We make service equipment for hotels, clinics and showrooms, and sell through dealers who install and repair it.
They ask for a reception robot with a screen that greets visitors, talks with them and leads them through a mapped building.

1. We expect to sell 3,000 a year.
2. It has a 14 inch touch screen that tilts itself from upright to 35 degrees back, for standing and seated visitors. A visitor who forces the screen must not damage the drive.
3. It moves at 1 m/s, climbs 4 degree ramps, crosses 8 mm door sills and keeps its grip on uneven tiles.
4. It fits within a circle of 460 mm, stands no higher than 1,100 mm and weighs no more than 25 kg.
5. It runs for 10 hours on a charge.
6. It charges itself on our present dock, which sends an infrared beam about 130 mm over the floor. The dock has two sprung contacts in the line of travel, 23 mm over the floor, 40 and 85 mm in from the robot's rear edge. They give 29.4 V and 3 A. The robot may stop 10 mm off to either side and 5 mm short.
7. It detects obstacles over at least 240 degrees round its front, and sees table tops ahead.
8. An emergency stop works without software and halts it within 0.5 m from 1 m/s.
9. It carries 1 kg of leaflets or drinks, and a 1 kg accessory on each side. Accessories need four M4 threads, 40 mm apart along the robot and 34 mm in height, round a USB-A socket of 5 V, 1.5 A.
10. Protection is IP23.
11. Staff can wheel it away switched off. A 100 N tug on its body or handhold breaks nothing. It stays upright on a 10 degree slope, facing any way.
12. A visitor in front of it sees no screws. Dealers change battery and screen with hand tools.

We have an assembly hall, a machine shop and a test bench. Regular suppliers cover castings, composites, sheet metal, mouldings, welding, springs, printed parts, rubber goods, machining and electronics.

---

**What the needs load**

At the limits, 25 kg of robot and 3 kg of goods climb 4 degrees while gaining 0.5 m/s². That takes 28 x 9.81 x 0.07 + 28 x 0.5 = 33 N, or 1.2 N m on each of two 140 mm wheels. The hand load that I size the frame by is 100 N on the handle, 663 mm up. I plan for 21 kg.

**1. Five contacts that follow the floor**

Two driven wheels stand on the middle line, 300 mm apart, so the robot turns on the spot. One castor stands ahead of them and two behind. A single rear castor would be simpler, but nothing would then hold the body up ahead of the axle in a hard stop. Rigid wheels among three castors lose too, because a hollow tile would take the load off a wheel.

So each wheel hangs on its own trailing arm, 120 mm long. Two opposed coil springs act 60 mm from the pivot. They press with 107 N down and 33 N up, which gives 74 x 60 / 120 = 37 N at the tyre. The wheel unit's own weight brings that to about 54 N. With 40 N the robot could not start against a door sill. The rates add to 15.4 N/mm, or 3.85 N/mm at the wheel. The arms swing 5 degrees each way, about 10 mm, and at full droop a tyre still has about 13 N.

The rear castors' stems are only 144 mm apart. A firm sideways push therefore leans the body onto the wheel springs, which right it with 2 x 3,850 x 0.15² = 173 N m/rad. The weight tips it with roughly 57 N m/rad. The springs' preload changes neither figure. It only takes load off the castors, so the body starts to lean sooner.

**2. Motors inside the wheels**

The battery's cradle ends 72.5 mm from the middle and the arm's spring cup begins at 97 mm. The 24 mm between them has no room for a geared motor of this power. Hub motors of 100 W fill the wheels instead. They are rated at 1.5 N m against the 1.2 needed, and their 164 rpm gives 1.2 m/s.

The arm is a die-cast A380 trough. Its axle slot is milled parallel to the pivot's bore, which sets the wheel's toe.

**3. A scanner that looks through the waist**

The lidar stands in a 19 mm slot between base and body, 75 mm ahead of the centre. Four posts spread round the rim would put two of them in its forward view. All four stand at the rear instead, each outer post behind an inner one as the lidar sees them, about 26 degrees off straight back. The cables cross the slot in the same two shadows. About 295 degrees stay clear.

The price is a deck that overhangs its posts. The 100 N tug puts 59 N m on post rows 73 mm apart, about 400 N a post, which M6 screws carry. Two depth cameras in the column look for what stands above the scan.

**4. One extrusion as backbone**

A welded frame would need a jig and many nuts. An 80 x 40 mm aluminium extrusion has its screw ports drawn in, and the column's plates and brackets bolt to it. The tug bends it with 100 x 479 = 48 N m, or 6 MPa over the plain box's 7,900 mm³, without its ports and ribs.

The deck under it is 4 mm steel. If only 140 mm of its width works, less two screw holes, it sees 142 MPa against a yield of 235. At 3 mm it would see 252.

**5. The tilt drive rides in the head**

The neck behind the tray is about 21 mm deep inside, and a 5 mm steel plate stands in it. A worm gearbox of 46 x 32 x 25 mm does not fit there, so motor and gears ride in the head, partly under a hood on its back, and turn it about a fixed shaft.

- **Torque:** the head weighs an estimated 1.8 kg, at most 80 mm from the axis, so it needs no more than 1.4 N m. The gearbox gives 1 N m, times 48/16.
- **Speed:** 10 rpm / 3 is 20 degrees a second.
- **Holding:** the worm holds the head without power.
- **Abuse:** the large gear is gripped between friction washers at 580 N. It slips at about 2 x 580 x 0.25 x 0.0096 = 2.8 N m, which is 0.93 N m at the gearbox.

**6. Covers that shed water and hide screws**

Vacuum-formed covers would lack hooks, bosses and laps, so the covers are moulded in ABS. The front flare's screws lie under the U-shaped panel and the shield, the shield's under the band and the tray's under its mat. The shield is infrared-passing polycarbonate, because the upper depth camera looks through it.

The lower liner falls outward by 1 degree, has collars round the posts and is sealed with foam. Nylon washers seal its screws and the tray's.

**7. Energy and stopping**

A 25.2 V, 14 Ah pack hangs under the chassis, where its mass lies low: 353 Wh / 28 W = 12.6 h. One of 12 Ah, aged to 80%, would last only 8.6 h. Two plated brass pads meet the dock.

The stop button's first contact drops the drive relay. The same circuit makes the driver board short the motor windings, with no software in the chain. At a friction of 0.6 the two tyres brake with about 54 N, so 24 kg, fully loaded, stops from 1 m/s on the level in 0.22 m.

Without goods, the centre of mass lies about 0.28 m up, and such a stop tips the body forward with 54 x 0.28 = 15 N m. Its weight, less the 89 N then on the tyres, holds it with 117 x 0.123 = 14 N m. So the rear castors may lift slightly, but the wheels then droop, press less and brake less, which ends it.

**Making**

- **Covers, tray, head shells:** injection moulded, walls mostly 2.5 to 3 mm, general draft 1.5 degrees. Hooks that the mould cannot reach need slides.
- **Chassis, deck, neck plate:** laser-cut steel, 4 to 5 mm, thick enough to tap.
- **Brackets and carriers:** mostly 2 mm sheet, cut and bent. Where thin aluminium needs a thread, it gets clinch nuts.
- **Swing arms, knuckle:** die cast, then machined at bores and slots.
- **Posts, pins, tilt shaft:** turned.
- **Bought:** hub motors, castors, worm motor, bearings, battery, lidar, cameras, computer, display, speakers, switches.

**Assembly and service**

1. Clevises, arms, springs and wheels go on the chassis.
2. Posts, battery, castors, boards, lidar and lower liner follow.
3. Deck, spine and upper liner go on the posts as one unit.
4. Rear bracket, shelf, neck plate and rear covers follow, then the handle.
5. Speakers, cameras and audio board go in from the front, and the front covers and tray close the column.
6. The head is bolted to the neck. Its face hooks on at the top and takes four screws from below, which a self-adhesive strip then hides.
7. The looms from above are plugged in through the base's open sides, and the battery last, from below. Then the skirt halves and under-tray close it.

For a battery, the dealer removes the under-tray's eight screws, unplugs pads and pack through a hatch and frees the cradle's four screws. For a screen, the dealer peels off the strip under the head, and four screws free the face, which is changed whole because the display is taped into it.

**Check against the brief**

- **Screen and tilt:** met, from 5 degrees forward to 40 back. The clutch's slip is to be tested: at a friction of 0.27, not 0.25, it reaches the gearbox's rated 1 N m, and weaker disc springs are needed.
- **Speed:** met by motor rating, 1.2 m/s.
- **Ramp:** the motors suffice even at 28 kg, with 1.2 of 1.5 N m. The grip is to be tested: at 24 kg, fully loaded, 28 N on about 117 N of tyre load asks for a friction of 0.24.
- **Uneven tiles:** to be tested.
- **8 mm sills:** to be tested. With goods, the 50 mm front castor carries about 71 N and needs a push of 77 N, and the tyres grip with about 80 at a friction of 0.6. By calculation the robot can just start against a sill. Those 3 N hang on an assumed friction, so a larger front castor must be worked out in case the test fails. With 40 N on each tyre instead of 54 it could not, even without goods: 59 N of grip against a push of 75.
- **Size and mass:** met, 410 mm across, about 420 with the screen fully back, 993 mm high with the head upright, 21 kg.
- **10 hours:** to be tested. A new pack gives 12.6 hours at an average of 28 W, and one aged to 80% gives 353 x 0.8 / 28 = 10.1 h. But computer, screen, sensors and base light alone take about 24 W before converter losses. That leaves an aged pack nothing for the wheel brakes or for more driving, so the average draw with both must be measured before the pack is settled. Its 28 cells of 3.5 Ah give just these 14 Ah, and the cradle has no room for more. Accessories are not in the 28 W: two at 1.5 A add 15 W, and even a new pack then lasts 353 / 43 = 8.2 h. If the buyer wants 10 hours with them, pack and cradle must grow.
- **Dock:** contact places met, with pads 23 mm up, 40 and 85 mm in from the rear edge, whose 36 x 20 mm cover 10 mm to either side and 5 mm short; homing to be tested.
- **240 degrees:** met, about 295. The view of table tops is to be tested.
- **Emergency stop:** 0.22 m on the level by calculation, at full grip down to standstill. It is to be tested, because shorted motors brake less as they slow and polished floors grip less. Down a 4 degree ramp, loaded, it comes to 24 / 2 / (54 - 16.4) = 0.32 m, where 40 N of braking would take 0.51. But the shorted motors cannot hold it there, so on a ramp the need is missed. Spring-applied wheel brakes must hold it, at some cost in running time; their room at the hubs is still to be checked.
- **Tray, accessories and USB:** met, with a side cover taken off for each accessory. Its 1 kg, 100 mm out, puts about 40 MPa in the shelf's side flange, which yields at about 190. The four M4 threads stand 40 x 34 mm apart.
- **IP23:** missed as drawn. The underside is open round wheels and castors: a 102 mm opening round a 48 mm castor admits the first digit's 12.5 mm probe. Closed wells must keep it out, and the spray then be tested.
- **100 N tug:** handle (100 x 81 / 785 = 10 MPa), spine and deck hold a pull on the handle by calculation; chassis, neck, head and covers are to be tested. The robot itself tips first. In its weakest direction, diagonally between front castor and wheel, the tipping line lies 95 mm from the centre, and the lean on the springs takes about 20 mm of that. It goes at about 206 x 75 / 663 = 23 N at the handle. Glides near the base's rim, high enough to pass sills and the dock, must widen its footing once it leans, and the new limit be worked out. In a 460 mm circle it stays under 206 x 230 / 663 = 71 N, so the fall at 100 N must be tested too, and the buyer asked whether it may fall at all.
- **10 degree slope:** to be tested, worst diagonally between front castor and wheel.
- **Moving it switched off:** to be tested on level floors, where the push must stay under the 23 N that can tip it. It then has no brake and must not be left on a ramp. The same brakes must act here, with a hand release that needs no current and works only while gripped.
- **Hidden screws:** met. When the screen leans back, the underside of the head shows from in front, so a self-adhesive strip in the frame's colour covers its four screws. It is renewed with the face.
- **Hand tools:** met, with hexagon keys of 2.5 mm for the battery and 2 mm for the screen.
- **Moulds at 3,000 a year:** not costed.

**Open points**

The model that follows still lacks these changes:

- **Holding up its release:** glides, wheel brakes with their hand release, closed wells round wheels and castors.

design.py (build123d, millimetres) builds the pieces and their assembly, and ends with product, the parts list, where each made piece names the folder of its shop programs. Its other words: bodies: what moves as one, the first standing still; joins: how the copies of a body hold; joints: a tree, each at 0 in the pose drawn; stops: copies that meet at the end of a range; couples: gears, screws, belts and cables; rolls: how it runs on the floor; springs: their two ends; cables: drawn only; order: each copy with the way it comes from, and how far; show: about six seconds of the product at work; along: threaded on before the wire is fixed; bends: pressed aside as the other moves; carries: the load of its use; yearly: how many are made in a year; spec: the ratings, loads, sizes and flows of such a product; drives: what moves each axis; tools: tool points with their payload. Part 1 of 5:

FILE: design.py
"""Reception robot with a tilting 14 inch screen head on a round two-wheel base."""
import functools
import math
from bisect import bisect
from itertools import accumulate

from build123d import *

# The front is -y and the robot's left is +x. Covers stand in the robot's own frame, head pieces about the middle of the glass.

UP, DOWN, LEFT, RIGHT, FRONT, REAR = (0, 0, 1), (0, 0, -1), (1, 0, 0), (-1, 0, 0), (0, -1, 0), (0, 1, 0)

# Mouldings and screws
WALL = 3  # body covers
THIN = 2.5  # upper liner, trays and head
DRAFT, PIN_DRAFT, SHUT_OFF = 1.5, 0.6, 3  # the last where a mould's halves shut on each other
ROOT = THIN / 2  # the radius where two walls meet
GAP = 0.3  # between two covers
LAP, LAP_T, LAP_PLAY = 3, 1.4, 0.2  # the half lap at a seam
FAR = 260  # reach of a trimming body
M3, M4, M6, M8 = 3, 4, 6, 8  # tapped holes
PITCH = {M3: 0.5, M4: 0.7, M6: 1, M8: 1.25}
CLEAR = {M3: 3.4, M4: 4.5, M6: 6.6, M8: 9}
SUNK_D = {M3: 6.72, M6: 13.44}  # ISO 10642 heads
PILOT, BOSS_CLEAR, BOSS_D = 2.8, 3.9, 7.5  # for thread-forming screws of 3.5
SMALL_PILOT, SMALL_CLEAR, SMALL_BOSS_D = 2.3, 3.2, 6  # for those of 2.9
WELL_D = 9.5  # room for an M4 button head
HOOK_W, HOOK_T, SHORT_HOOK_T, BARB, BARB_RAMP, HOOK_NOSE = 8, 1.6, 1.2, 0.7, 0.6, 3.6  # snap hooks; the ramp lets go under a firm pull

# Base covers: profiles are (radius, height)
FLOOR_Z = 26
UNDER_TRAY = ((194, FLOOR_Z), (200, 28), (203, 34), (204, 44), (204.5, 60))
SKIRT = ((205.2, 30), (204.4, 60), (203.2, 80), (200.5, 100), (196, 120), (191.5, 135), (187, 147), (183.5, 152), (179, 154))
HEM_Z, LIP_Z = 38, 55
FRONT_LIP, REAR_LIP = (-95, -112), (168, 179)  # y at the foot and at the top of each lip's step
LIP_NOTCH = (6, 8)  # in the middle of the rear lip
SLOT_Z = (154, 173)  # the lidar's slot
LINER_R, LINER_GAP, LINER_T, LEDGE_R = 176, 1.4, 2, 172
DOCK_EYE_D, DOCK_EYE_Y, DOCK_EYE_Z, DOCK_THREAD = 24, 184, 131, 16  # the dock receiver's well and its floor
SKIRT_SEAM_Z = 95  # where the skirt's seam crosses the middle plane

# Body: rows are (height, half width, reach to the front, reach to the rear, fullness, and that of the rear if it differs)
FLARE = ((160, 181, 181, 181, 2), (173, 174, 174, 174, 2), (190, 164, 164, 164, 2), (215, 145, 145, 145, 2), (245, 124, 124, 124, 2), (280, 107, 107, 107, 2.1),
         (310, 100, 100, 100, 2.2), (340, 98.5, 98.5, 98.5, 2.3), (400, 100, 100, 100, 2.3), (460, 102, 102, 102, 2.35), (545, 104.5, 104.5, 104.5, 2.4))
FACET = ((205, 140, 160, 180, 2), (231, 140, 131, 148, 2), (260, 140, 108, 117, 2), (300, 140, 93, 97, 2), (350, 140, 85, 90, 2), (400, 140, 82, 88, 2), (450, 140, 80, 85, 2), (550, 140, 77, 79, 2))
COLUMN = ((355, 74, 82, 88, 2.4), (400, 86, 90, 93, 2.4), (440, 94, 96, 95, 2.4), (470, 98, 99, 97, 2.4), (500, 100.5, 102, 98, 2.4), (530, 102, 105, 99, 2.4),
          (590, 103, 110, 100, 2.4), (670, 104, 114, 101, 2.4), (720, 104, 114, 101, 2.4), (840, 103, 113, 100, 2.4))
BOWL = ((660, 97, 106.5, 62, 2.4, 2.7), (680, 97.6, 107.5, 65, 2.4, 3), (710, 98.2, 108.5, 69, 2.4, 3.7), (740, 98.8, 109.5, 72, 2.4, 4.6), (780, 99.6, 110.5, 73.5, 2.4, 5))
# Seams seen from the front or the rear, from the middle outward: (x, height)
PANEL_EDGE = ((0, 231), (30, 233), (50, 244), (60, 270), (68, 333), (76, 401), (83, 450), (90, 504), (95, 560))
SHIELD_EDGE = ((0, 375), (29, 380), (53, 400), (70, 432), (80, 470), (86, 498), (89.5, 512), (93.5, 521), (98, 525.5), (104, 527), (125, 528))
COVER_EDGE = ((0, 376), (30, 380), (51, 394), (63, 422), (74, 465), (83, 498), (88, 512), (93, 521), (98, 525.5), (104, 527), (125, 528))
BAND_EDGE = ((0, 583), (40, 583.5), (66, 588), (80, 602), (86, 630), (88, 670), (89, 720))
GRILLE_EDGE = ((0, 326), (13, 330), (21, 341), (23, 355), (27, 367), (40, 376), (56, 391), (65, 402), (74, 404), (100, 405))
RIM = ((-130, 668), (-75, 672), (-20, 682), (28, 695), (52, 709), (66, 731), (76, 767), (79, 798), (82, 813), (90, 821.5), (115, 823))  # seen from the side: (y, height)
TRAY_Z = BOWL[0][0]
BAND_T, BAND_BEVEL, PANEL_T, GRILLE_T, MAT_T = 2, 0.9, 2.8, 0.8, 1.5
EDGE_BREAK = 0.3  # the round on the band's inner edge and on the grille's outer one
HORN_Z = 492  # where the U panel's horns end
HEM_ROUND = 1  # on the flare's lower edge
BUTTON_Z, BUTTON_D = 350, 35
WINDOW_Z, WINDOW_W, WINDOW_H, WINDOW_LEAN = 421, 24, 72, 8
LAMP_Z, LAMP_W, LAMP_H = 556, 4, 20
PINHOLE_Z, PINHOLE_D = 389, 2  # near the rear cover's tip
STOP_Z, STOP_WELL_D, STOP_WELL_DRAFT, STOP_Y = 447, 43, 9, 77  # the well at its floor, and the face of the button's plate
STOP_HOLE, STOP_WINDOW, STOP_SCREW_R = 16.2, 23, 18  # the button comes out on its plate, through the window
FLARE_LAPS, COLUMN_LAPS = ((177, 230), (230, 300), (300, 370), (370, 440), (440, 480), (480, 514)), ((531, 542), (542, 553), (656, 666), (666, 676))  # tongues on rear and front in turn
HEM_RIBS, HEM_RIB_T, HEM_HOOK, HEM_CATCH = (30, 110), 1.6, (70, 126), 6.2  # they hold each flare's hem to the deck
HORN_SCREW, HORN_BOSS = (86, 522), (4, 10)  # a screw joins the flares at each shoulder; length of the front and rear boss
HORN_ROOM = (10.1, 9.5)  # the room at each boss's outer end
HORN_LEAN, HORN_SPREAD = 30, (36, 8)  # the boss's rib runs down square to the seam; where it starts to spread, and by what angle
SIDE_Y, SIDE_Z, SIDE_W, SIDE_H, SIDE_R = -9, 605, 72, 98, 20  # the side covers
HANDLE_D, HANDLE_X, HANDLE_Y, HANDLE_Z, HANDLE_R = 20, 62, 152, 663, 40

# Head: x across, y up the screen, z out of the glass
TILT, TILT_RANGE = 15, (-5, 40)
PIVOT = (0, 42, 798)
AXIS_Y, AXIS_Z = -56, -57  # the tilt axis in the head
HEAD_W, HEAD_H, HEAD_R = 342, 236, 33
ROOF = 20  # the roof rises toward the back
BACK_RIM, BACK_CROWN, BACK_RIDGE = 14, 37, 10  # depth of the back: at its corners, more in the middle, more again under the roof
SCREEN_W, SCREEN_H = 309, 174
RIM_W, GLASS_ROOM = 2.5, 1.1  # the frame's lip, and the gap between it and the glass
GLASS_T, TAPE_T, LCD_W, LCD_H, LCD_T = 1.1, 0.5, 316, 186, 3.5
EYES = ((-72, 103, 9), (-52, 103, 4))  # the two cameras: x, y, window
MIC_D, MIC_BACK, MIC_RING_D = 46, 30, 36
HOOD_L, HOOD_R = 138, 30
PORT_Y, PORT_Z, PORT_W, PORT_H = -10, -10, 13.5, 7.5  # it admits the grip of a USB Type-C plug
VENT_X, VENT_Y, VENT_SLOTS, VENT_PITCH = 98, -100, 9, 4.5
RECESS, VENT_FIELD, HOOD_SEAM = 0.8, (52, 15), 1.2  # the depth of the oval round each row of vents, and of the seam round the hood
FLUTE_Y, FLUTE_Z, FLUTE_L, FLUTE_W = -6, -12.5, 66, 5  # a shallow flute in the frame's right side

PLATE_T, SHEET_T, BOARD_T = 3, 2, 1.6
CHASSIS_Z, CHASSIS_T, CHASSIS_R = 73, 4, 190
CHASSIS_TOP = CHASSIS_Z + CHASSIS_T
TRACK, WHEEL_D, WHEEL_W, AXLE_D, AXLE_FLATS = 300, 140, 40, 12, 10
CASTORS = ((0, -142), (72, 128), (-72, 128))  # as far out as they can swivel inside the under-tray
CASTOR_D, CASTOR_W, CASTOR_WHEEL_W, CASTOR_TRAIL, CASTOR_SWING = 50, 48, 16, 19, 102
ARM_X, ARM_W, ARM_L, ARM_Z, ARM_R, ARM_WALL, ARM_DRAFT = 112, 25, 120, 40, 9, 4, 1  # the pivot lies low: drive or braking shifts a wheel's load by a third of its force
ARM_RISE, ARM_BED, ARM_TOP = WHEEL_D / 2 - ARM_Z, (7, 19), 51  # over the pivot: the axle, the underside and top of the arm's level part, and the top of its end
ARM_KNEE = 20  # the arm's level part starts about so far behind the pivot
ARM_SWING = 5  # degrees each way: 10 mm at the wheel; each arm swings on its own, so both wheels follow the floor
ARM_LAND = (73.5, 83)  # this stretch of the arm's back meets the chassis at the end of its rise, with the tyre 3 mm under the liner
ARM_WINDOW, GUARD_L, GUARD_T, GUARD_REACH = (68, -42, 30), 56, 1.5, 6  # the inner, front and rear edge of the opening for arm and lead, and the strip on the inner one
CLIP_PILLAR, CLIP_TURN, CLIP_WASHER_T = 30, 35, 0.8  # a clip holds each hub motor's lead, turned so far from the x axis
CLIP_D, CLIP_W, CLIP_T, CLIP_PLAY, CLIP_SCREW, CLIP_END = 5, 10, 1.2, 0.2, 10.5, 15.5  # its bore and band, the gap between its legs, and their reach from the lead
ARM_FOOT = ARM_RISE - AXLE_FLATS / 2 + 0.2  # the cap squeezes the axle before it meets the arm
AXLE_SLOT, SLOT_STOCK = AXLE_D + 0.02, 0.4  # H8, parallel to the pivot's bore: it sets the wheel's toe
SPRING_AT, CUP_D, CUP_FLOOR = 60, 22, (11, 14)  # the floor of the arm's cup lies between two springs
GUIDE_D, GUIDE_L, GUIDE_HEAD_D, GUIDE_HOLE, GUIDE_WASHER_D, GUIDE_WASHER_T = 8, 40, 13, 11.4, 24, 2
# Wire, outside and free length. The wheel spring presses down with 107 N and the rebound spring up with 33 N, which with the wheel's weight puts 54 N on each tyre.
# Their rates add to 15.4 N/mm, so the springs right a pitch or roll of the body faster than its weight tips it, and both stay seated from stop to stop.
WHEEL_SPRING, REBOUND_SPRING, SPRING_COILS = (2, 20, 30.5), (1.6, 17, 21.5), 3
GUIDE_Z = CHASSIS_Z - GUIDE_L
SPRING_SEAT, SPRING_TOP, REBOUND_SEAT, REBOUND_TOP = ARM_Z + CUP_FLOOR[1], CHASSIS_Z, GUIDE_Z + GUIDE_WASHER_T, ARM_Z + CUP_FLOOR[0]
BUMP_D, BUMP_BORE, BUMP_L = 14, GUIDE_D - 0.3, 14.5  # the rubber grips the guide, and cushions the last degree of the rise
DROOP_BORE, DROOP_L = REBOUND_SPRING[1] + 1, 6.5  # a rubber ring round the rebound spring's foot
CAP_PITCH, CAP_T, CAP_THREAD = 28, 5, 13
ARM_END = ARM_L + CAP_PITCH / 2 + 9
PIN_D, PIN_GROOVE, BUSH_D, BUSH_L, BUSH_FLANGE_D, BUSH_FLANGE_T, BUSH_X = 8, 6, 10, 10, 15, 1, 11.2
ARM_PLAY = 0.4  # each side of the arm: a bent clevis's width strays by 0.45
CLEVIS_X, CLEVIS_L, CLEVIS_SCREW, CLEVIS_DOWEL = BUSH_X + BUSH_FLANGE_T + ARM_PLAY + PLATE_T, 32, (4.5, 10), (-5, 11)
PEG_D, PEG_L, PEG_TIGHT, PEG_FREE, PEG_SLOT = 4, 8, 3.98, 4.02, 1  # the dowels that set each clevis: one in a hole, the other in a slot that is so much longer
BATTERY, BATTERY_Z, FOAM = (140, 136, 38), 31.5, (40, 120, 5)
CRADLE_W, CRADLE_FOOT, CRADLE_SCREWS, LEAD_WINDOW, LEAD_Z = 100, 18, ((35, -81), (35, 81)), (56, 18), 48
HATCH, HATCH_Y = (64, 34), 109  # the power board's battery plug, pad plug and main fuse are reached from below through this opening
PADS, PAD_W, PAD_L, PAD_T, PAD_PITCH = (120, 165), 36, 20, 3, 22
PAD_SLEEVE_D, PAD_SLEEVE_L, PAD_WASHER_D, PAD_WASHER_T, TERMINAL_T, TERMINAL_L = 6, 3, 9, 0.8, 0.8, 10  # a pad's screws clamp metal only
RESISTOR, RESISTOR_AT, RESISTOR_PITCH, RESISTOR_FOOT = (27, 14, 14), (-100, 52), (18.3, 19.8), 2  # the brake resistor, which the chassis cools
TRAY_SCREWS, TRAY_CLEAR = ((60, -168), (150, -98), (150, 98), (36, 178)), 5  # the under-tray's holes allow for its shrinkage
LINER_Z = SLOT_Z[0] - LINER_T
PILLARS, PILLAR_R, PILLAR_TOP, PILLAR_THREAD, LINER_PILLARS = (15, 58, 122, 165), 164, LINER_Z - 2 * THIN, 10, ((96, -74), (32, 148))
BROW_R, BROW_H, LINER_FALL = 162, 1.5, 1  # the lower liner sheds water outward: gently as far as its brow, and steeply under the flare's hem
COLLAR_T, COLLAR_H, SEAL_T = 1.5, 4, 2  # they keep water out of the openings for the posts, and out of the gap round the liner
SPRUE_D = 4  # the stub of the lower liner's sprue stays under its crown
LINER_BOSS_D, LINER_BOSS_TOP, LINER_WASHER_T = 10, 156.5, 0.8  # a nylon washer seals each screw
LIDAR_COLLAR, LIDAR_HOLE, LIDAR_SEAL = (154.5, 158.5), 68, 3  # foam closes the ring round the lidar, below its beam
LOOM_LAND, LOOM_LAND_D, LOOM_SQUEEZE = (154.5, 157.5), 28, 0.8  # the level seat of each loom's seal, whose hole squeezes the rubber shut round the leads
LIDAR_Y, LIDAR_D, LIDAR_Z, LIDAR_H, LIDAR_PITCH = -75, 70, 128, 43, 40
STAND_W, STAND_L, STAND_H, STAND_FOOT = 84, 64, LIDAR_Z - CHASSIS_TOP, (53, 20)  # the bracket of the lidar and of the upper depth camera
OUTER_POST, OUTER_POST_D = (86, 100), 12  # these two are seen in the slot
INNER_POST, INNER_POST_D, POST_THREAD = (50, 27), 18, 16
LOOM_HOLE, GROMMET_D, LOOM_R = (66, 60), 20, 4.5  # in the shadow between two posts
LEADS = {"column": (1, 4, -60), "head": (1, 4, 120),  # what runs through these holes: its side, its diameter, and its place on a ring, in degrees from the front
         "reset": (-1, 2.5, 0), "data": (-1, 4, 72), "light": (-1, 2.2, 144), "stop": (-1, 3.5, 216), "button": (-1, 3.5, 288)}
DECK_Z, DECK_T, DECK_R = 180, 4, 152
DECK_TOP = DECK_Z + DECK_T
LINER_SCREWS = ((90, -90), (120, 50))
STRIP_R, STRIP_W, STRIP_T = 163, 6, 2  # the base light
STUD_D, STUD_L, CLINCH_D = 4.2, 10, {M3: 4.2, M4: 5.4}  # self-clinching M3 standoffs, and nuts
STACK_L = 25  # between two boards
TIE_BASE, TIE_LIFT, TIE_Y, TIE_HEIGHTS, NECK_TIE_Z = 19, 4, 42, (320, 440, 555), 750  # cable tie mounts

# Boards: width, length, and the pitch of the holes each way, all
POWER_BOARD, POWER_Y = (110, 76, 100, 66), 92
DRIVER_BOARD = (110, 100, *POWER_BOARD[2:])
CONTROL_BOARD = (68, 56, 60, 48)
AUDIO_BOARD, AUDIO_Z = (124, 46, 116, 38), 560
HEAD_BOARD, HEAD_BOARD_Y = (76, 56, 68, 48), 58
LAMP_BOARD = (16, 44, 0, 36)
TILT_BOARD = (16, 41, 0, 33)
MIC_BOARD_D, SOUND_HOLE = 44, 0.5
PLUGS = {  # x and y on the board, and the way that the cable leaves; those that leave sideways stand at the edge, those that leave downward on the back
    "Power board": {"battery": (10, 24, DOWN), "pads": (-12, 24, DOWN), "column": (55, 3, LEFT), "head": (55, 17, LEFT), "wheels": (-55, 18, RIGHT), "stop": (-55, -2, RIGHT), "button": (-55, -13.5, RIGHT),
                    "reset": (-55, -23, RIGHT), "control": (22, -38, FRONT), "logic": (-28, 38, REAR)},
    "Driver board": {"supply": (-55, 18, RIGHT), "resistor": (-55, 3, RIGHT), "left wheel": (27, -50, FRONT), "right wheel": (-27, -50, FRONT), "control": (0, -50, FRONT), "logic": (-28, 50, REAR)},
    "Control board": {"supply": (-12, 28, REAR), "lidar": (2, -28, FRONT), "drivers": (6, 20, UP), "dock": (18, 14, UP), "light": (-14, 12, UP), "column": (-14, 2, UP)},
    "Audio board": {"supply": (62, 0, LEFT), "base": (-62, -7, RIGHT), "head": (-62, 4, RIGHT), "lamp": (22, 18, UP), "left socket": (-6, 19, UP), "right socket": (-23, 19, UP),
                    "woofer": (35, -23, FRONT), "left speaker": (26, -23, FRONT), "right speaker": (-26, -23, FRONT), "upper camera": (-35, -23, FRONT), "lower camera": (-46, -23, FRONT)},
    "Head board": {"supply": (-8, -28, FRONT), "sensor": (20, -28, FRONT), "motor": (-38, -6, RIGHT), "left speaker": (-38, 10, RIGHT),
                   "computer": (38, 7, LEFT), "right speaker": (38, -12, LEFT)},
    "Lamp board": {"supply": (8, 0, LEFT)}, "Tilt board": {"supply": (-8, 9, RIGHT)}, "Microphone board": {"supply": (0, -11, UP)}, "Reset board": {"supply": (0, 7, DOWN)}}

SPINE_W, SPINE_D, SPINE_Y, SPINE_WALL, SPINE_TOP = 80, 40, 5, 2.5, 630
SPINE_FRONT, SPINE_REAR, SHELF_TOP = SPINE_Y - SPINE_D / 2, SPINE_Y + SPINE_D / 2, SPINE_TOP + SHEET_T
PORTS = ((33, SPINE_Y - 13), (33, SPINE_Y + 13))
RIB_X, RIB_W, RIB_H = 15, 9, 8
RESET_BOARD, RESET_PILLAR = (40, 22, 2 * RIB_X, 0), 55  # it stands off the spine, with its switch behind the rear cover's pinhole
REAR_FIXINGS, FRONT_FIXINGS = (305, 570), (367, 465)  # heights of the screws in the spine
BRACKET_Y, BRACKET_X, BRACKET_W, BRACKET_SPAN = 70, 47, 68, (285, 590)
FLARE_BOSSES, COVER_BOSSES = (297, 352), (420, 575)
PLATE_W, PLATE_SPAN, PLATE_Y = 136, (250, 585), SPINE_FRONT - SHEET_T  # the column plate and its front face
FRONT_SCREWS, FRONT_SCREW_Y = ((46, 358), (60, 392)), PLATE_Y - 40
SHIELD_SCREWS, SHIELD_SCREW_Y = ((46, 597), (46, 618)), -90
BAND_HOOKS, BAND_PEGS, BAND_PEG = ((20, 612),), ((33, 607),), (1.1, 4.1)
PANEL_HOOKS, PANEL_CATCH, PANEL_PEGS, PANEL_PEG_D = ((20, 250), (55, 328)), 17, ((32, 328),), 2.4
MOUNT_X, SIDE_HOOKS, MOUNT_PITCH = 92, (564, 618), (40, 34)
USB_Z, USB_W, USB_H, USB_PITCH = 591, 13.2, 5.8, 28  # USB Type-A
TRAY_WELLS, TRAY_WASHER_T = ((52, -62), (66, 4)), 0.8  # a nylon washer seals each screw
NECK_T, NECK_W, NECK_Y, NECK_TOP, EAR_Y, EAR_W, NECK_HOLE_Y, HANDLE_THREAD = 5, 62, 89, 815, 66, 24, 57, 14
NAPE_SCREW, NAPE_WASHER_T = (20, 765), 0.8  # these hold the rear cover's top
SPEAKER_X, SPEAKER_Z, SPEAKER, SPEAKER_SCREWS = 27, 290, (52, 52, 56), (33, 18)
WOOFER_Y, WOOFER, WOOFER_SCREW_X, EAR_T = -62, (110, 70, 56), 62, 4
BASS_OPENING, BASS_SLOTS, BASS_SLOT_W = (98, 62), 10, 7  # the woofer sounds down into the lidar's slot
SOUND_SLOTS = ((8, 20, 32, 44), 8, 48)  # places, width, height
MESH_HOLE, MESH_PITCH, MESH_ROWS, MESH_RISE = 1.5, 4, 11, 20  # a fine mesh, pierced only before the sound slots
CAMERA, CAMERA_PITCH, CAMERA_Y, UPPER_CAMERA_Z = (80, 24, 20), 45, -68, 503  # the lower depth camera and where its back lies; the height of the upper one
UPPER_CAMERA, UPPER_EYES, EYE_SEAL, EYE_SEAL_HOLE = (60, 18, 26.5), 20, (36, 15, 6), 9  # its emitter and lens, and the foam that parts them up to the shield
SHIELD_HOOK, SHIELD_FOOT, CAMERA_WEB = (18, -22), (18, -32), 52  # they hold the shield's tip: across, and along the lower camera's bracket
BUTTON_Y, BUTTON_HOLE = -70, 22.3
LAMP_Y = -94

LEDGE_Z, CARRIER_Z, CARRIER_W, CARRIER_TOP = -GLASS_T - TAPE_T, -8, 316, 110
CARRIER_BACK, CARRIER_FOOT = CARRIER_Z - SHEET_T, THIN - HEAD_H / 2 - 0.2
BACK_BOSSES = ((146, 70), (146, -60), (60, -104))
FOOT_SCREWS, FOOT_Z = (62, 124), -15.5
FOOT_STRIP = (268, 10, 0.3)  # it hides their heads under the head
LUGS, LUG_Y, LUG_W, LUG_T, LUG_HOLD, LUG_SLOPE = (0, 120, -120), 105, 18, 3.5, 4.5, 65  # slanted lugs at the top of the frame
EAVE_T = 1.2  # the frame laps over the edge of the back
BACK_GATE_X, BACK_GATE_W, GATE_ROOM = 20, 6, 0.6  # the back is gated on its lower edge, where a pocket in the eave leaves room for the vestige
SOCKET_WINDOW, LEAD_SLOT, LOOM_WINDOW = ((-136, -62), (52, 80)), (-106, -84), (38, -88, 28)  # through these a hand plugs in the face's leads and the neck's looms
TYPE_C, TYPE_C_EAR, TYPE_C_PITCH = (24, 13, 7), 4, 22  # the socket's body, and its ears on the carrier
COMPUTER, COMPUTER_AT, COMPUTER_PITCH, COMPUTER_THREAD = (76, 90, 10), (-100, 5), (68, 82), 5
HEAD_SPEAKER, HEAD_SPEAKER_Y = (50, 20, 14), -96
ANTENNAS, MIC_HOLE, MIC_FOAM_T, FISHEYE_D, MIC_MESH = (60, 112), 1.5, 1.5, 10, (5, 0.15)
HOOD_OPENING, HOOD_SCREW_X, HOOD_PAD_Z = 114, 61.5, -47

# Tilt unit: x runs along the shaft, and angles about it count from straight back toward the top
KNUCKLE_W, KNUCKLE_SIDE, SEAT_X, DRUM_R, CHEEK_R, STEM_H, STEM_SCREW, STEM_FLOOR = 45, 5.5, 22, 26.5, 21.5, 33, (12, 9.6), 4
SHAFT_D, WASHER_D, WASHER_T, DISC_T, DISC_H, KEY, KEY_L, KEY_DEPTH, KEY_RISE, KEY_X = 12, 25, 1, 0.7, 1, 4, 10, 2.5, 1.8, 16.5
BEARING_X, BEARING_D, BEARING_W, BEARING_FLANGE, INNER_RING_D = 42, 21, 5, 1.1, 14.9  # F6801
BEARING_SEAT = BEARING_D - 0.01
CHEEK_X = BEARING_X + BEARING_FLANGE + PLATE_T  # its outer face
SHAFT_END, MAGNET_D, MAGNET_T = 50, 6, 2.5
CLUTCH_X, CLUTCH_THREAD, CLUTCH_WASHER_T = BEARING_X + BEARING_W, 12, 3  # the screw is tightened home: the lengths set the disc springs to 580 N, and the slip to 2.8 N m
CHEEK_SCREW_X, CHEEK_SCREWS = 31, (-68, -6)
DOWEL_D, DOWEL_L, DOWEL_SEAT, DOWEL_R, OVERRUN, SPRING_POST_L = 6, 70, 5.97, 17, 2, 20
TILT_STOPS = (TILT_RANGE[0] - OVERRUN, TILT_RANGE[1] + OVERRUN)
COIL_R, COIL_WIRE, COIL_PITCH, COIL_TURNS, COIL_X, COIL_LEG, COIL_PRELOAD = 10, 2, 2.35, 5, -39.5, 13, 60
MODULE, PINION_TEETH, GEAR_TEETH, PRESSURE_ANGLE, BACKLASH = 1, 16, 48, 20, 0.06
GEAR_W, GEAR_HUB, PINION_W, PINION_HUB, PINION_HUB_D = 8, 6.5, 9, 6, 13
GEAR_X = SEAT_X + WASHER_T + GEAR_HUB + GEAR_W / 2
CENTRES, MOTOR_ANGLE = MODULE * (PINION_TEETH + GEAR_TEETH) / 2, 153
MOTOR_BUSH_D, MOTOR_BUSH_SEAT, MOTOR_BUSH_FLANGE = 10, 9.98, 2  # the bush takes the teeth's side force off the gearbox
MOTOR_Y, MOTOR_Z = AXIS_Y + CENTRES * math.sin(math.radians(MOTOR_ANGLE)), AXIS_Z - CENTRES * math.cos(math.radians(MOTOR_ANGLE))
GEARBOX, GEARBOX_END, GEARBOX_HOLES, GEARBOX_THREAD, MOTOR_SHAFT_D, MOTOR_FLAT = (46, 32, 25), 14.5, ((9, -8), (9, 25)), 6, 6, 2.5


# ---------------------------------------------------------------- Forms that several pieces share
def mirrored(points):
    """Each point and its twin on the other side."""
    return [(side * x, *rest) for x, *rest in points for side in (1, -1)]


def polar(radius, angle):
    """A place in plan, so many degrees from the front toward the left."""
    return radius * math.sin(math.radians(angle)), -radius * math.cos(math.radians(angle))


def eased(rows, z):
    """The row at height z, on curves that pass through the given rows and never overshoot them."""
    k = min(max(bisect([r[0] for r in rows], z) - 1, 0), len(rows) - 2)
    rate = lambda i: [(b - a) / (rows[i + 1][0] - rows[i][0]) for a, b in zip(rows[i], rows[i + 1])]
    slope = lambda i: [2 * p * q / (p + q) if p * q > 0 else 0 for p, q in zip(rate(max(i - 1, 0)), rate(min(i, len(rows) - 2)))]
    h = rows[k + 1][0] - rows[k][0]
    t = (z - rows[k][0]) / h
    return [(1 + 2 * t) * (1 - t) ** 2 * a + t * (1 - t) ** 2 * h * p + t * t * (3 - 2 * t) * b + t * t * (t - 1) * h * q for a, b, p, q in zip(rows[k], rows[k + 1], slope(k), slope(k + 1))]


def skin_y(rows, side, x, z):
    """Where the front (side -1) or the rear (1) of a body lies."""
    _, half, front, rear, full = eased(rows, z)
    return side * (front if side < 0 else rear) * (1 - abs(x / half) ** full) ** (1 / full)


def arch(z, half, reach, full, side, past):
    """Half a section at height z. It leans in from the parting by the draft, and begins past it."""
    reach += past
    lean = math.tan(math.radians(DRAFT)) * reach
    turns = [k * math.pi / 400 for k in range(401)]
    rise = [abs(math.sin(t)) ** (2 / full) if 0 < k < 400 else 0 for k, t in enumerate(turns)]
    fine = [Vector((half - lean * r * (1 - r)) * math.copysign(abs(math.cos(t)) ** (2 / full), math.cos(t)), side * (reach * r - past), z) for t, r in zip(turns, rise)]
    run = [0, *accumulate((b - a).length for a, b in zip(fine, fine[1:]))]
    spots = [(bisect(run, s := run[-1] * k / 12) - 1, s) for k in range(1, 12)]
    points = [fine[0], *(fine[i] + (fine[i + 1] - fine[i]) * ((s - run[i]) / (run[i + 1] - run[i])) for i, s in spots), fine[-1]]
    ways = [Vector(-lean, way * side * reach, 0).normalized() * (run[-1] / 12) for way in (1, -1)]
    return Edge.make_spline(points, ways, parameters=list(range(13)), scale=False)


def level_section(rows, z, side, inset, past=0.0):
    """The outline of a body at height z, inset from its skin."""
    row, below, above = eased(rows, z), eased(rows, z - 1), eased(rows, z + 1)
    half, front, rear = (row[i] - inset * math.hypot(1, (above[i] - below[i]) / 2) for i in (1, 2, 3))
    edges = [arch(z, half, *((front, row[4]) if way < 0 else (rear, row[-1])), way, past) for way in ((side,) if side else (-1, 1))]
    return Wire(edges + [Edge.make_line(edges[0] @ 1, edges[0] @ 0)] * abs(side))


@functools.cache
def body(rows, side=0, inset=0.0, past=0.0, span=None):
    """A smooth upright solid through rows: its front (side -1), its rear (1) or all of it (0), inset from the skin, between the heights in span."""
    low, high = span or (rows[0][0], rows[-1][0])
    count = max(round((high - low) / 22), 6)
    return Solid.make_loft([level_section(rows, low + (high - low) * k / count, side, inset, past) for k in range(count + 1)])


def seam_strips(rows, outer, inner, y):
    """A strip in each side wall of a body, between two depths under the skin and two values of y."""
    low, high = rows[0][0], rows[-1][0]
    count, wires = round((high - low) / 22), []
    for z in (low + (high - low) * k / count for k in range(count + 1)):
        half, steep = eased(rows, z)[1], math.hypot(1, (eased(rows, z + 1)[1] - eased(rows, z - 1)[1]) / 2)
        wires.append(Wire.make_polygon([(half - depth * steep, along, z) for depth, along in ((outer, y[0]), (outer, y[1]), (inner, y[1]), (inner, y[0]))]))
    strip = Solid.make_loft(wires)
    return strip, mirror(strip, Plane.YZ, mode=Mode.PRIVATE)


def laps(rows, spans, side):
    """The tongues of a front (side -1) or rear (1) shell, and its rebates for those of the other. As they alternate, the seam can step neither way."""
    own, others = spans[side < 0::2], spans[side > 0::2]
    tongues, rebates = seam_strips(rows, LAP_T + LAP_PLAY, WALL - LAP_PLAY, (side * LAP_PLAY, -side * LAP)), seam_strips(rows, LAP_T, 2 * WALL, (-side, side * (LAP + LAP_PLAY)))
    within = lambda strips, heights, short: [strip & block((-FAR, FAR), (-FAR, FAR), (low + short, high - short)) for strip in strips for low, high in heights]
    return within(tongues, own, 1 + LAP_PLAY), within(rebates, others, 1)


def shifted(points, by):
    """The points of a curve, moved square to it: to the right of its run for a positive amount."""
    ways = [(Vector(*points[k]) - Vector(*points[max(k - 1, 0)]), Vector(*points[min(k + 1, len(points) - 1)]) - Vector(*points[k])) for k in range(len(points))]
    ways = [(a.normalized() * b.length + b.normalized() * a.length if a.length and b.length else a + b).normalized() for a, b in ways]
    return [(x + by * way.Y, y - by * way.X) for (x, y), way in zip(points, ways)]


def above_seam(edge, side, grow=0.0, start=-10, draft=0.0):
    """All that lies above a seam, at the front (side -1) or the rear (1), from start off the parting outward; it widens by the draft."""
    seam = [(-x, z) for x, z in edge[:0:-1]] + list(edge)
    run = [0, *accumulate(math.dist(a, b) for a, b in zip(seam, seam[1:]))]
    with BuildPart() as above:
        for depth in (0, FAR)[:1 + bool(draft)]:
            points = shifted(seam, grow + depth * math.tan(math.radians(draft)))
            with BuildSketch(Plane.XZ.offset(-side * (start + depth))):
                with BuildLine():
                    add(Edge.make_spline([Vector(p) for p in points], parameters=run if draft else None))
                    Polyline(points[-1], (points[-1][0], 900), (points[0][0], 900), points[0])
                make_face()
        loft(ruled=True) if draft else extrude(amount=FAR, dir=(0, side, 0))
    return above.part


def above_rim(drop=0.0):
    """All that lies above and before the tray's rim, dropped square to it."""
    points = shifted(RIM, drop)
    with BuildPart() as above:
        with BuildSketch(Plane.YZ):
            with BuildLine():
                Spline(*points)
                Polyline(points[-1], (FAR, points[-1][1]), (FAR, 900), (-FAR, 900), (-FAR, points[0][1]), points[0])
            make_face()
        extrude(amount=FAR, both=True)
    return above.part


def above_hem(lift=0.0):
    """All that lies above the line between under-tray and skirt."""
    with BuildPart() as above:
        with BuildSketch(Plane.YZ.offset(-FAR)) as line:
            Polygon((-FAR, LIP_Z + lift), (FRONT_LIP[1], LIP_Z + lift), (FRONT_LIP[0], HEM_Z + lift), (REAR_LIP[0], HEM_Z + lift), (REAR_LIP[1], LIP_Z + lift), (FAR, LIP_Z + lift), (FAR, FAR), (-FAR, FAR), align=None)
            fillet(line.vertices().filter_by_position(Axis.X, 1 - FAR, FAR - 1), 10)
        extrude(amount=2 * FAR)
    return above.part


def block(x, y, z):
    """A plain block between two values on each axis."""
    return Solid.make_box(*(abs(b - a) for a, b in (x, y, z)), Plane((min(x), min(y), min(z))))


def rod(start, way, length, d, draft=0.0):
    """A round bar, hole or boss of diameter d at its start, which widens by the draft."""
    plane = Plane(start, z_dir=way)
    return Solid.make_cone(d / 2, d / 2 + length * math.tan(math.radians(draft)), length, plane) if draft else Solid.make_cylinder(d / 2, length, plane)


def pilot(start, way, depth, d):
    """A cored hole for a thread-forming screw."""
    return rod(start, way, depth, d + 0.1, -PIN_DRAFT)


def prism(plane, width, height, radius, length, draft=0.0):
    """A rounded bar, window or pad that stands on a plane and widens by the draft."""
    with BuildPart() as bar:
        for z, more in ((0, 0), (length, length * math.tan(math.radians(draft))))[:1 + bool(draft)]:
            with BuildSketch(plane.offset(z)):
                if abs(2 * radius - min(width, height)) < 1e-6:
                    SlotOverall(max(width, height) + 2 * more, min(width, height) + 2 * more, rotation=90 * (height > width))
                else:
                    RectangleRounded(width + 2 * more, height + 2 * more, radius + more)
        loft(ruled=True) if draft else extrude(amount=length)
    return bar.part


def facing(x, y, z, side):
    """An upright plane that looks to the front (side -1) or to the rear (1)."""
    return Plane((x, y, z), x_dir=(-side, 0, 0), z_dir=(0, side, 0))


def hook_plane(at, way, barb):
    """A snap hook's frame: the origin is on its catch, z runs to its tip and x is the way its barb points."""
    return Plane(at, x_dir=barb, z_dir=way)


def hook(plane, length, t=HOOK_T):
    """A snap hook that reaches back by length from its catch."""
    lean = length * math.tan(math.radians(0.7))
    with BuildPart() as blade:
        for z, front, back, half in ((-length, lean, lean, lean), (0, 0, 0, 0)):
            with BuildSketch(plane.offset(z)):
                with Locations(((front - back - t) / 2, 0)):
                    Rectangle(t + front + back, HOOK_W + 2 * half)
        loft(ruled=True)
        with BuildSketch(Plane(plane.origin, x_dir=plane.x_dir, z_dir=-plane.y_dir)):
            Polygon((-t, 0), (0, 0), (BARB, BARB_RAMP), (BARB, 2 * BARB_RAMP), (-t / 3, HOOK_NOSE), (-t, HOOK_NOSE), align=None)
        extrude(amount=HOOK_W / 2, both=True)
    return blade.part


def bent(points, t):
    """The section of a sheet of thickness t along the middle line through points, bent with an inside radius of t."""
    points, square = [Vector(p) for p in points], lambda run: Vector(0, 0, 1).cross(run)
    runs = [(b - a).normalized() for a, b in zip(points, points[1:])]
    with BuildSketch() as section:
        with BuildLine():
            for off in (t / 2, -t / 2):
                here = points[0] + square(runs[0]) * off
                for corner, a, b in zip(points[1:], runs, runs[1:]):
                    cut = 1.5 * t * math.tan(math.radians(a.get_angle(b)) / 2)
                    flat = Line(here, corner - a * cut + square(a) * off)
                    here = corner + b * cut + square(b) * off
                    TangentArc(flat @ 1, here, tangent=a)
                Line(here, points[-1] + square(runs[-1]) * off)
            for end in (0, -1):
                Line(points[end] + square(runs[end]) * (t / 2), points[end] - square(runs[end]) * (t / 2))
        make_face()
    return section.sketch


def hat(width, height, foot, t):
    """A hat section that stands on its feet, by its outside sizes."""
    half = [(width / 2 - t / 2, height - t / 2), (width / 2 - t / 2, t / 2), (width / 2 + foot, t / 2)]
    return bent([(-x, y) for x, y in half[::-1]] + half, t)


def flange(corner, out, turn, width, reach, t):
    """A flange bent square to a sheet, which ends two thicknesses short of the sharp outer corner."""
    with BuildPart() as leaf:
        with BuildSketch(Plane(corner, x_dir=out, z_dir=Vector(out).cross(Vector(turn)))):
            with Locations((-2 * t, 2 * t)):
                Circle(2 * t)
                Circle(t, mode=Mode.SUBTRACT)
                Rectangle(2 * t, 2 * t, align=(Align.MIN, Align.MAX), mode=Mode.INTERSECT)
            with Locations((-t, 2 * t)):
                Rectangle(t, reach - 2 * t, align=Align.MIN)
        extrude(amount=width / 2, both=True)
    return leaf.part


def holes(*groups):
    """Round holes in a sketch: each group is a diameter and its places."""
    with BuildSketch() as circles:
        for d, places in groups:
            with Locations(*places):
                Circle(d / 2)
    return circles.sketch


def grid(across, along, x=0, y=0):
    """The corners of a rectangle about a point, each once."""
    return list(dict.fromkeys((x + a * across / 2, y + b * along / 2) for b in (-1, 1) for a in (1, -1)))


def turned(*profile):
    """A solid of revolution about z, from its corners as (diameter, height)."""
    with BuildPart() as solid:
        with BuildSketch(Plane.XZ):
            Polygon(*[(d / 2, z) for d, z in profile], align=None)
        revolve(axis=Axis.Z)
    return solid.part


def seat(at, way=UP, across=None):
    """A place whose z looks along way."""
    return Location(Plane(at, x_dir=across or (UP if abs(way[0]) > 0.5 else LEFT), z_dir=way))


def tapped(start, way, size, depth):
    """A blind thread, and its drilled core three pitches deeper."""
    core = size - PITCH[size]
    return seat(start, way) * turned((0, 0), (size, 0), (size, depth), (core, depth), (core, depth + 3 * PITCH[size]), (0, depth + 3 * PITCH[size] + 0.3 * core))


def countersunk(start, way, depth, size=M3):
    """A hole for a countersunk screw."""
    head, d = SUNK_D[size], CLEAR[size]
    return seat(start, way) * turned((0, -1), (head, -1), (head, 0), (d, (head - d) / 2), (d, depth), (0, depth))


# ---------------------------------------------------------------- Base covers
def turned_body(profile, inset, top):
    """A solid of revolution inside a curved profile, from its first point to the height top."""
    points = shifted(profile, -inset)
    with BuildPart() as solid:
        with BuildSketch(Plane.XZ):
            with BuildLine():
                hem = Line(*points[:2])
                Spline(*points[1:], tangents=(hem % 1, Vector(*points[-1]) - Vector(*points[-2])))
                Polyline(points[-1], *[(points[-1][0], top)] * (top > points[-1][1] + 0.01), (0, max(top, points[-1][1])), (0, points[0][1]), points[0])
            make_face()
        revolve(axis=Axis.Z)
    return solid.part


def pillar_places():
    return mirrored([polar(PILLAR_R, angle) for angle in PILLARS])


def pad_screws():
    return mirrored([(PAD_PITCH / 2, y) for y in PADS])


def under_tray_wells(more=0.0):
    """The hollow of each screw tower, or with more, the tower round it."""
    return [rod((x, y, CHASSIS_Z - THIN + more), DOWN, CHASSIS_Z - FLOOR_Z + (5 if more < THIN else -1), WELL_D + 2 * more, DRAFT) for x, y in mirrored(TRAY_SCREWS)]


def under_tray_body(inset):
    with BuildPart() as dish:
        with BuildSketch(Plane.XZ):
            points = [(UNDER_TRAY[0][0] - inset / 4, FLOOR_Z + inset), *shifted(UNDER_TRAY, -inset)[1:-1], (UNDER_TRAY[-1][0] - inset, UNDER_TRAY[-1][1] + inset)]
            with BuildLine():
                Spline(*points)
                Polyline(points[-1], (0, points[-1][1]), (0, points[0][1]), points[0])
            make_face()
        revolve(axis=Axis.Z)
    return dish.part


def lip_notch():
    return prism(Plane((0, UNDER_TRAY[-1][0], LIP_Z - LIP_NOTCH[1])), LIP_NOTCH[0], 4 * THIN, 1, 2 * LIP_NOTCH[1], SHUT_OFF)


def make_under_tray():
    with BuildPart() as tray:
        add(under_tray_body(0))
        add(under_tray_body(THIN), mode=Mode.SUBTRACT)
        add(above_hem(), mode=Mode.SUBTRACT)
        add(lip_notch(), mode=Mode.SUBTRACT)
        add(under_tray_wells(THIN))  # screw towers
        fillet(tray.edges(Select.NEW).filter_by(GeomType.CIRCLE), ROOT)
        add(under_tray_wells(), mode=Mode.SUBTRACT)
        add([rod((x, y, FLOOR_Z), UP, FAR, TRAY_CLEAR) for x, y in mirrored(TRAY_SCREWS)], mode=Mode.SUBTRACT)
        add([rod((x, y, FLOOR_Z + THIN), UP, PAD_SLEEVE_L - THIN, PAD_WASHER_D + 1) for x, y in pad_screws()])
        with BuildSketch(Plane.XY.offset(FLOOR_Z - 1)):  # openings for wheels and castors, holes for the charging pads and the heads of the spring guides
            with Locations(*mirrored([(TRACK / 2, 0)])):
                RectangleRounded(WHEEL_W + 12, WHEEL_D - 4, 10)
            with Locations(*CASTORS):
                Circle(CASTOR_SWING / 2)
            with Locations(*pad_screws()):
                Circle(PAD_SLEEVE_D / 2 + 0.1)
            with Locations(*guides()):
                Circle(GUIDE_HEAD_D / 2 + 1)
        extrude(amount=3 * THIN, mode=Mode.SUBTRACT)
    return tray.part

def skirt_wells(more=0.0):
    """The well for each screw under the liner, or with more, the wall round it."""
    return [rod((x, y, PILLAR_TOP + THIN - more), UP, THIN + (1 if more < THIN else 0.5), WELL_D + 2 * more, DRAFT) for x, y in pillar_places()]


def skirt_hollow(inset):
    """The room inside the skirt, to a depth of inset under its skin."""
    return turned_body(SKIRT, inset, 0) & block((-FAR, FAR), (-FAR, FAR), (0, LINER_Z - THIN * inset / WALL))


def behind_seam(by=0.0):
    """All that lies behind the seam at the skirt's sides, or so much further back. The seam leans by a draft"""
    return Pos(0, by, SKIRT_SEAM_Z) * Rot(-PIN_DRAFT, 0, 0) * block((-FAR, FAR), (0, FAR), (-FAR, FAR))


def dock_plane():
    """The floor of the dock receiver's well; z looks back, and up by a draft."""
    return facing(0, DOCK_EYE_Y, DOCK_EYE_Z, 1).rotated((PIN_DRAFT, 0, 0))


def dock_well():
    return Location(dock_plane()) * turned((0, -THIN), (DOCK_THREAD + 0.2, -THIN), (DOCK_THREAD + 0.2, 0), (DOCK_EYE_D - 0.4, 0), (DOCK_EYE_D + 2, 40), (0, 40))


def dock_pad():
    """The wall round the well, which hangs from the skirt's top."""
    half = DOCK_EYE_D / 2 + 2
    with BuildPart() as pad:
        with BuildSketch(dock_plane().offset(-THIN)):
            Circle(half)
            Polygon((half, 0), (half + 1, 2 * half), (-half - 1, 2 * half), (-half, 0), align=None)
        extrude(amount=30)
    return pad.part


def skirt_ring():
    """Both halves of the skirt as one."""
    with BuildPart() as hollow:
        add(skirt_hollow(WALL))
        add(skirt_wells(THIN), mode=Mode.SUBTRACT)
        fillet(hollow.faces().sort_by(Axis.Z)[-1].edges(), ROOT)
        add(dock_pad(), mode=Mode.SUBTRACT)
    with BuildPart() as skirt:
        add(turned_body(SKIRT, 0, SLOT_Z[0]))
        add(hollow.part, mode=Mode.SUBTRACT)
        add(above_hem(GAP), mode=Mode.INTERSECT)
        add([rod((0, 0, LINER_Z), UP, 5, 2 * (LINER_R + LINER_GAP)), *skirt_wells(), dock_well()], mode=Mode.SUBTRACT)
        with BuildSketch(Plane.XY.offset(PILLAR_TOP - 1)):  # a ledge for the liner, with a tab on each pillar
            Circle(LEDGE_R)
            for x, y in pillar_places():
                with Locations(Location((x, y), math.degrees(math.atan2(y, x)))):
                    with Locations((8, 0)):
                        SlotOverall(34, 18, mode=Mode.SUBTRACT)
            with Locations(*pillar_places()):
                Circle(CLEAR[M4] / 2)
        extrude(amount=10, mode=Mode.SUBTRACT)
    return skirt.part


def make_skirt():
    """The front half."""
    with BuildPart() as half:
        add(skirt_ring())
        add(behind_seam(), mode=Mode.SUBTRACT)
        add(behind_seam(-LAP - LAP_PLAY) & skirt_hollow(LAP_T), mode=Mode.SUBTRACT)  # the lap's rebate
    return half.part


def make_rear_skirt():
    with BuildPart() as half:
        add(skirt_ring())
        add(behind_seam(-LAP), mode=Mode.INTERSECT)
        add(block((-FAR, FAR), (-FAR, FAR), (0, FAR)) - [behind_seam(), skirt_hollow(LAP_T + LAP_PLAY)], mode=Mode.SUBTRACT)  # leaves the lap's tongue
    return half.part


def liner_ways():
    """Diameter and places of the ways through a liner, for the four posts and the two looms."""
    return [(OUTER_POST_D + 1, mirrored([OUTER_POST])), (INNER_POST_D + 1, mirrored([INNER_POST])), (GROMMET_D, mirrored([LOOM_HOLE]))]


def liner_top(x, y):
    """The height of the lower liner's face, inside its brow."""
    return SLOT_Z[0] + BROW_H + (BROW_R - math.hypot(x, y)) * math.tan(math.radians(LINER_FALL))


def under_liner(depth, rim_r):
    """All that lies lower than a depth under the lower liner's face; it is level from rim_r outward."""
    rim = SLOT_Z[0] - depth
    return turned((0, 0), (2 * FAR, 0), (2 * FAR, rim), (2 * rim_r, rim), (2 * BROW_R, rim + BROW_H), (0, liner_top(0, 0) - depth))


def liner_collars():
    """Each opening of the lower liner as its place, its diameter, the diameter of the ring round it, and that ring's foot and top."""
    posts = [(at, d, d + 2 * COLLAR_T, liner_top(*at) - LINER_T / 2, liner_top(*at) + COLLAR_H) for d, places in liner_ways()[:2] for at in places]
    looms = [(at, GROMMET_D, LOOM_LAND_D, *LOOM_LAND) for at in mirrored([LOOM_HOLE])]
    screws = [(at, CLEAR[M4], LINER_BOSS_D, LINER_Z, LINER_BOSS_TOP) for at in mirrored(LINER_PILLARS)]
    return [*posts, *looms, *screws, ((0, LIDAR_Y), LIDAR_HOLE, LIDAR_HOLE + 2 * LINER_T, *LIDAR_COLLAR)]


def liner_holes():
    return [rod((*at, LINER_Z - 1), UP, top - LINER_Z + 2, d, PIN_DRAFT) for at, d, _, _, top in liner_collars()]


def liner_sprue(length):
    """It runs down from the middle of the lower liner's wall."""
    return rod((0, 0, liner_top(0, 0) - LINER_T / 2), DOWN, length, SPRUE_D, -DRAFT)


def make_lower_liner():
    with BuildPart() as liner:
        add(under_liner(0, LINER_R) & rod((0, 0, 0), UP, FAR, 2 * LINER_R))
        add(under_liner(LINER_T, LEDGE_R - 1), mode=Mode.SUBTRACT)
        add([rod((*at, top), DOWN, top - foot, outside, PIN_DRAFT * (top - foot > COLLAR_H + 0.5)) for at, _, outside, foot, top in liner_collars()])
        add(liner_holes(), mode=Mode.SUBTRACT)
        add(liner_sprue(liner_top(0, 0) - LINER_T / 2 - LINER_Z))
    return liner.part


def liner_wells(more=0.0):
    """The hollow of each screw tower, or with more, the wall round it."""
    return [rod((x, y, DECK_Z - THIN + more), DOWN, DECK_Z - SLOT_Z[1] - THIN + more / 2, WELL_D + 2 * more, DRAFT) for x, y in mirrored(LINER_SCREWS)]


def make_upper_liner():
    low, edge = SLOT_Z[1], eased(FLARE, SLOT_Z[1] + THIN)[1] - 4.4
    with BuildPart() as liner:
        with BuildSketch(Plane.XZ):  # a disc with a groove for the base light
            near, far = STRIP_R - STRIP_W / 2 - GAP, STRIP_R + STRIP_W / 2 + GAP
            Polygon((0, low), (near, low), (near, low + STRIP_T), (far, low + STRIP_T), (far, low), (edge + 1.2, low), (far + 0.2, low + STRIP_T + 2), (near - 2, low + STRIP_T + 2), (near - 3, low + THIN), (0, low + THIN), align=None)
        revolve(axis=Axis.Z)
        add(liner_wells(THIN))
        add(liner_wells(), mode=Mode.SUBTRACT)
        with BuildSketch(Plane.XY.offset(low - 1)):
            add(holes(*liner_ways(), (CLEAR[M4], mirrored(LINER_SCREWS))))
            with Locations((0, STRIP_R)):
                Circle(2)  # the light's lead
            with Locations((0, WOOFER_Y)):  # under the woofer
                with GridLocations(BASS_SLOT_W + WALL, 0, BASS_SLOTS, 1):
                    SlotOverall(BASS_OPENING[1], BASS_SLOT_W, rotation=90)
        extrude(amount=12, mode=Mode.SUBTRACT)
    return liner.part


# ---------------------------------------------------------------- Flare and column covers
def flare_front_body(inset, past=0.0):
    """The front of the flare, less the pocket of the U panel."""
    pocket = above_seam(PANEL_EDGE, -1, inset * 0.9 - 0.2, 25, PIN_DRAFT) - body(FACET, -1, WALL + inset, 3)
    return body(FLARE, -1, inset, past, (FLARE[0][0] - inset, FLARE[-1][0] + inset)) - pocket


def flare_rear_body(inset, past=0.0):
    """The rear of the flare, with its facet."""
    facet = block((-100, 100), (30, FAR), (240, 548)) - body(FACET, 1, inset, 3)
    return body(FLARE, 1, inset, past, (FLARE[0][0] - inset / 2, FLARE[-1][0] + inset / 2)) - facet


def flare_wells(more=0.0):
    """Wells for the hidden screws, the panel's hooks and the button, or with more, the wall round them."""
    wells = [rod((x, FRONT_SCREW_Y - THIN + more, z), FRONT, 40, WELL_D + 2 * more * 0.8, DRAFT) for x, z in mirrored(FRONT_SCREWS)]
    wells += [prism(facing(p.origin.X, p.origin.Y - THIN - 0.05 + more, p.origin.Z + 2, -1), HOOK_W + 5 + 1.6 * more, 8 + 1.6 * more, 1.5 + 0.8 * more, 26, DRAFT) for p in panel_hook_planes()]
    return wells + [rod((0, BUTTON_Y + more, BUTTON_Z), FRONT, 30, BUTTON_D + 1 + 2 * more * 0.8, DRAFT)]


def panel_hook_planes():
    return [hook_plane((x, round(skin_y(FACET, -1, x, z)) + PANEL_CATCH, z), REAR, DOWN) for x, z in mirrored(PANEL_HOOKS)]


def sound_slots():
    places, width, height = SOUND_SLOTS
    return [prism(facing(x, -60, SPEAKER_Z, -1), width, height, width / 2, 70) for x, in mirrored([(x,) for x in places])]


def hem_hook_planes(side):
    return [hook_plane((x, side * y, DECK_TOP + 0.05), (0, -side, 0), DOWN) for x, y in mirrored([HEM_HOOK])]


def hem_fittings(side):
    """Ribs that fork over the deck's edge, and hooks that hold them there."""
    edge = 2 * (DECK_R + LAP_PLAY)
    deck = turned((0, DECK_Z - 4), (edge, DECK_Z - 0.1), (edge, DECK_TOP + 0.1), (0, DECK_TOP + 4))
    ribs = [prism(facing(x, side * (math.sqrt(DECK_R ** 2 - x ** 2) - 8), DECK_Z + 23, side), HEM_RIB_T, 50, 0.5, 42, PIN_DRAFT) - deck for x, in mirrored([(x,) for x in HEM_RIBS])]
    return ribs + [hook(plane, 26) for plane in hem_hook_planes(side)]


def horn_bosses(side):
    """The boss inside each shoulder."""
    return [rod((x, 0, z), (0, side, 0), HORN_BOSS[side > 0], BOSS_D, PIN_DRAFT) for x, z in mirrored([HORN_SCREW])]


def horn_rooms(side):
    """The way to the outer end of each of these bosses, which widens toward the front (side -1) or the rear (1)."""
    return [rod((x, side * HORN_BOSS[side > 0], z), (0, side, 0), 70, HORN_ROOM[side > 0], SHUT_OFF) for x, z in mirrored([HORN_SCREW])]


def flare_opening(side):
    """Where the column stands in the flare's front (side -1) or rear (1)."""
    return above_seam(COVER_EDGE if side > 0 else SHIELD_EDGE, side)


def horn_ribs(side):
    """The rib that ties each of these bosses to the wall. In the flare's opening it keeps clear of the column's wall and of the way to the boss."""
    with BuildPart() as ribs:
        for x, z in mirrored([HORN_SCREW]):
            run = Vector(math.copysign(1, x), 0, -math.tan(math.radians(HORN_LEAN))).normalized()
            plane = Plane(Vector(x, 0, z) + 12 * run, x_dir=run, z_dir=(0, side, 0))
            for start, draft in ((0, PIN_DRAFT), HORN_SPREAD):
                add(prism(plane.offset(start), 20, HEM_RIB_T, 0.5, 60 - start, draft))
        add(flare_opening(side) - (body(COLUMN, side, WALL + GAP, 1) - horn_rooms(side)), mode=Mode.SUBTRACT)
        add(body(FLARE, side, WALL / 2, 1, (HORN_Z, FLARE[-1][0])), mode=Mode.INTERSECT)
    return ribs.part


def hemmed(half):
    """A half of the flare's body, ended over the lidar's slot with a round edge."""
    with BuildPart() as solid:
        add(half)
        add(block((-FAR, FAR), (-FAR, FAR), (0, SLOT_Z[1])), mode=Mode.SUBTRACT)
        fillet(max(solid.faces().sort_by(Axis.Z)[0].edges(), key=lambda edge: edge.length), HEM_ROUND)
    return solid.part


def make_flare_front():
    tongues, rebates = laps(FLARE, FLARE_LAPS, -1)
    with BuildPart() as flare:
        add(hemmed(flare_front_body(0)))
        add(flare_front_body(WALL, 1) - (flare_wells(THIN) + hem_fittings(-1)), mode=Mode.SUBTRACT)
        add(flare_opening(-1), mode=Mode.SUBTRACT)
        add([*tongues, horn_ribs(-1), *horn_bosses(-1)])
        add(rebates + [rod((x, 0, z), FRONT, HORN_BOSS[0], BOSS_CLEAR, -PIN_DRAFT) for x, z in mirrored([HORN_SCREW])], mode=Mode.SUBTRACT)
        add(flare_wells(), mode=Mode.SUBTRACT)  # behind the U panel
        add([rod((x, -40, z), FRONT, 40, CLEAR[M4]) for x, z in mirrored(FRONT_SCREWS)] + [rod((0, -40, BUTTON_Z), FRONT, 40, BUTTON_HOLE)], mode=Mode.SUBTRACT)
        add([rod((x, -60, z), FRONT, 40, PANEL_PEG_D + GAP) for x, z in mirrored(PANEL_PEGS)], mode=Mode.SUBTRACT)
        add(sound_slots() + [prism(facing(p.origin.X, p.origin.Y + 1, p.origin.Z + 2, -1), HOOK_W + 2, 4.2, 0.5, 5) for p in panel_hook_planes()], mode=Mode.SUBTRACT)
    return flare.part


def rear_bosses(heights):
    return [rod((x, BRACKET_Y, z), REAR, 45, BOSS_D, 1) for x, z in mirrored([(BRACKET_X, z) for z in heights])]


def rear_pilots(rows, heights):
    return [pilot((x, BRACKET_Y - 1, z), REAR, skin_y(rows, 1, x, z) - BRACKET_Y - 2.5, PILOT) for x, z in mirrored([(BRACKET_X, z) for z in heights])]


def make_flare_rear():
    tongues, rebates = laps(FLARE, FLARE_LAPS, 1)
    with BuildPart() as flare:
        add(hemmed(flare_rear_body(0)))
        add(flare_rear_body(WALL, 1) - (rear_bosses(FLARE_BOSSES) + hem_fittings(1)), mode=Mode.SUBTRACT)  # bosses
        add(flare_opening(1), mode=Mode.SUBTRACT)
        add([*tongues, horn_ribs(1), *horn_bosses(1)])
        add(rebates + rear_pilots(FACET, FLARE_BOSSES) + [pilot((x, 0, z), REAR, HORN_BOSS[1], PILOT) for x, z in mirrored([HORN_SCREW])], mode=Mode.SUBTRACT)
    return flare.part


def side_opening(side, grow=0.0):
    """The opening of a side cover, on the left (1) or the right (-1)."""
    return prism(Plane((side * 85, SIDE_Y, SIDE_Z), x_dir=(0, side, 0), z_dir=(side, 0, 0)), SIDE_W + 2 * grow, SIDE_H + 2 * grow, SIDE_R + grow, 80)


SHIELD_SPAN = (COLUMN[0][0], 715)


def shield_wells(more=0.0):
    return [rod((x, SHIELD_SCREW_Y - THIN + more, z), FRONT, 30, WELL_D + 2 * more * 0.8, DRAFT) for x, z in mirrored(SHIELD_SCREWS)]
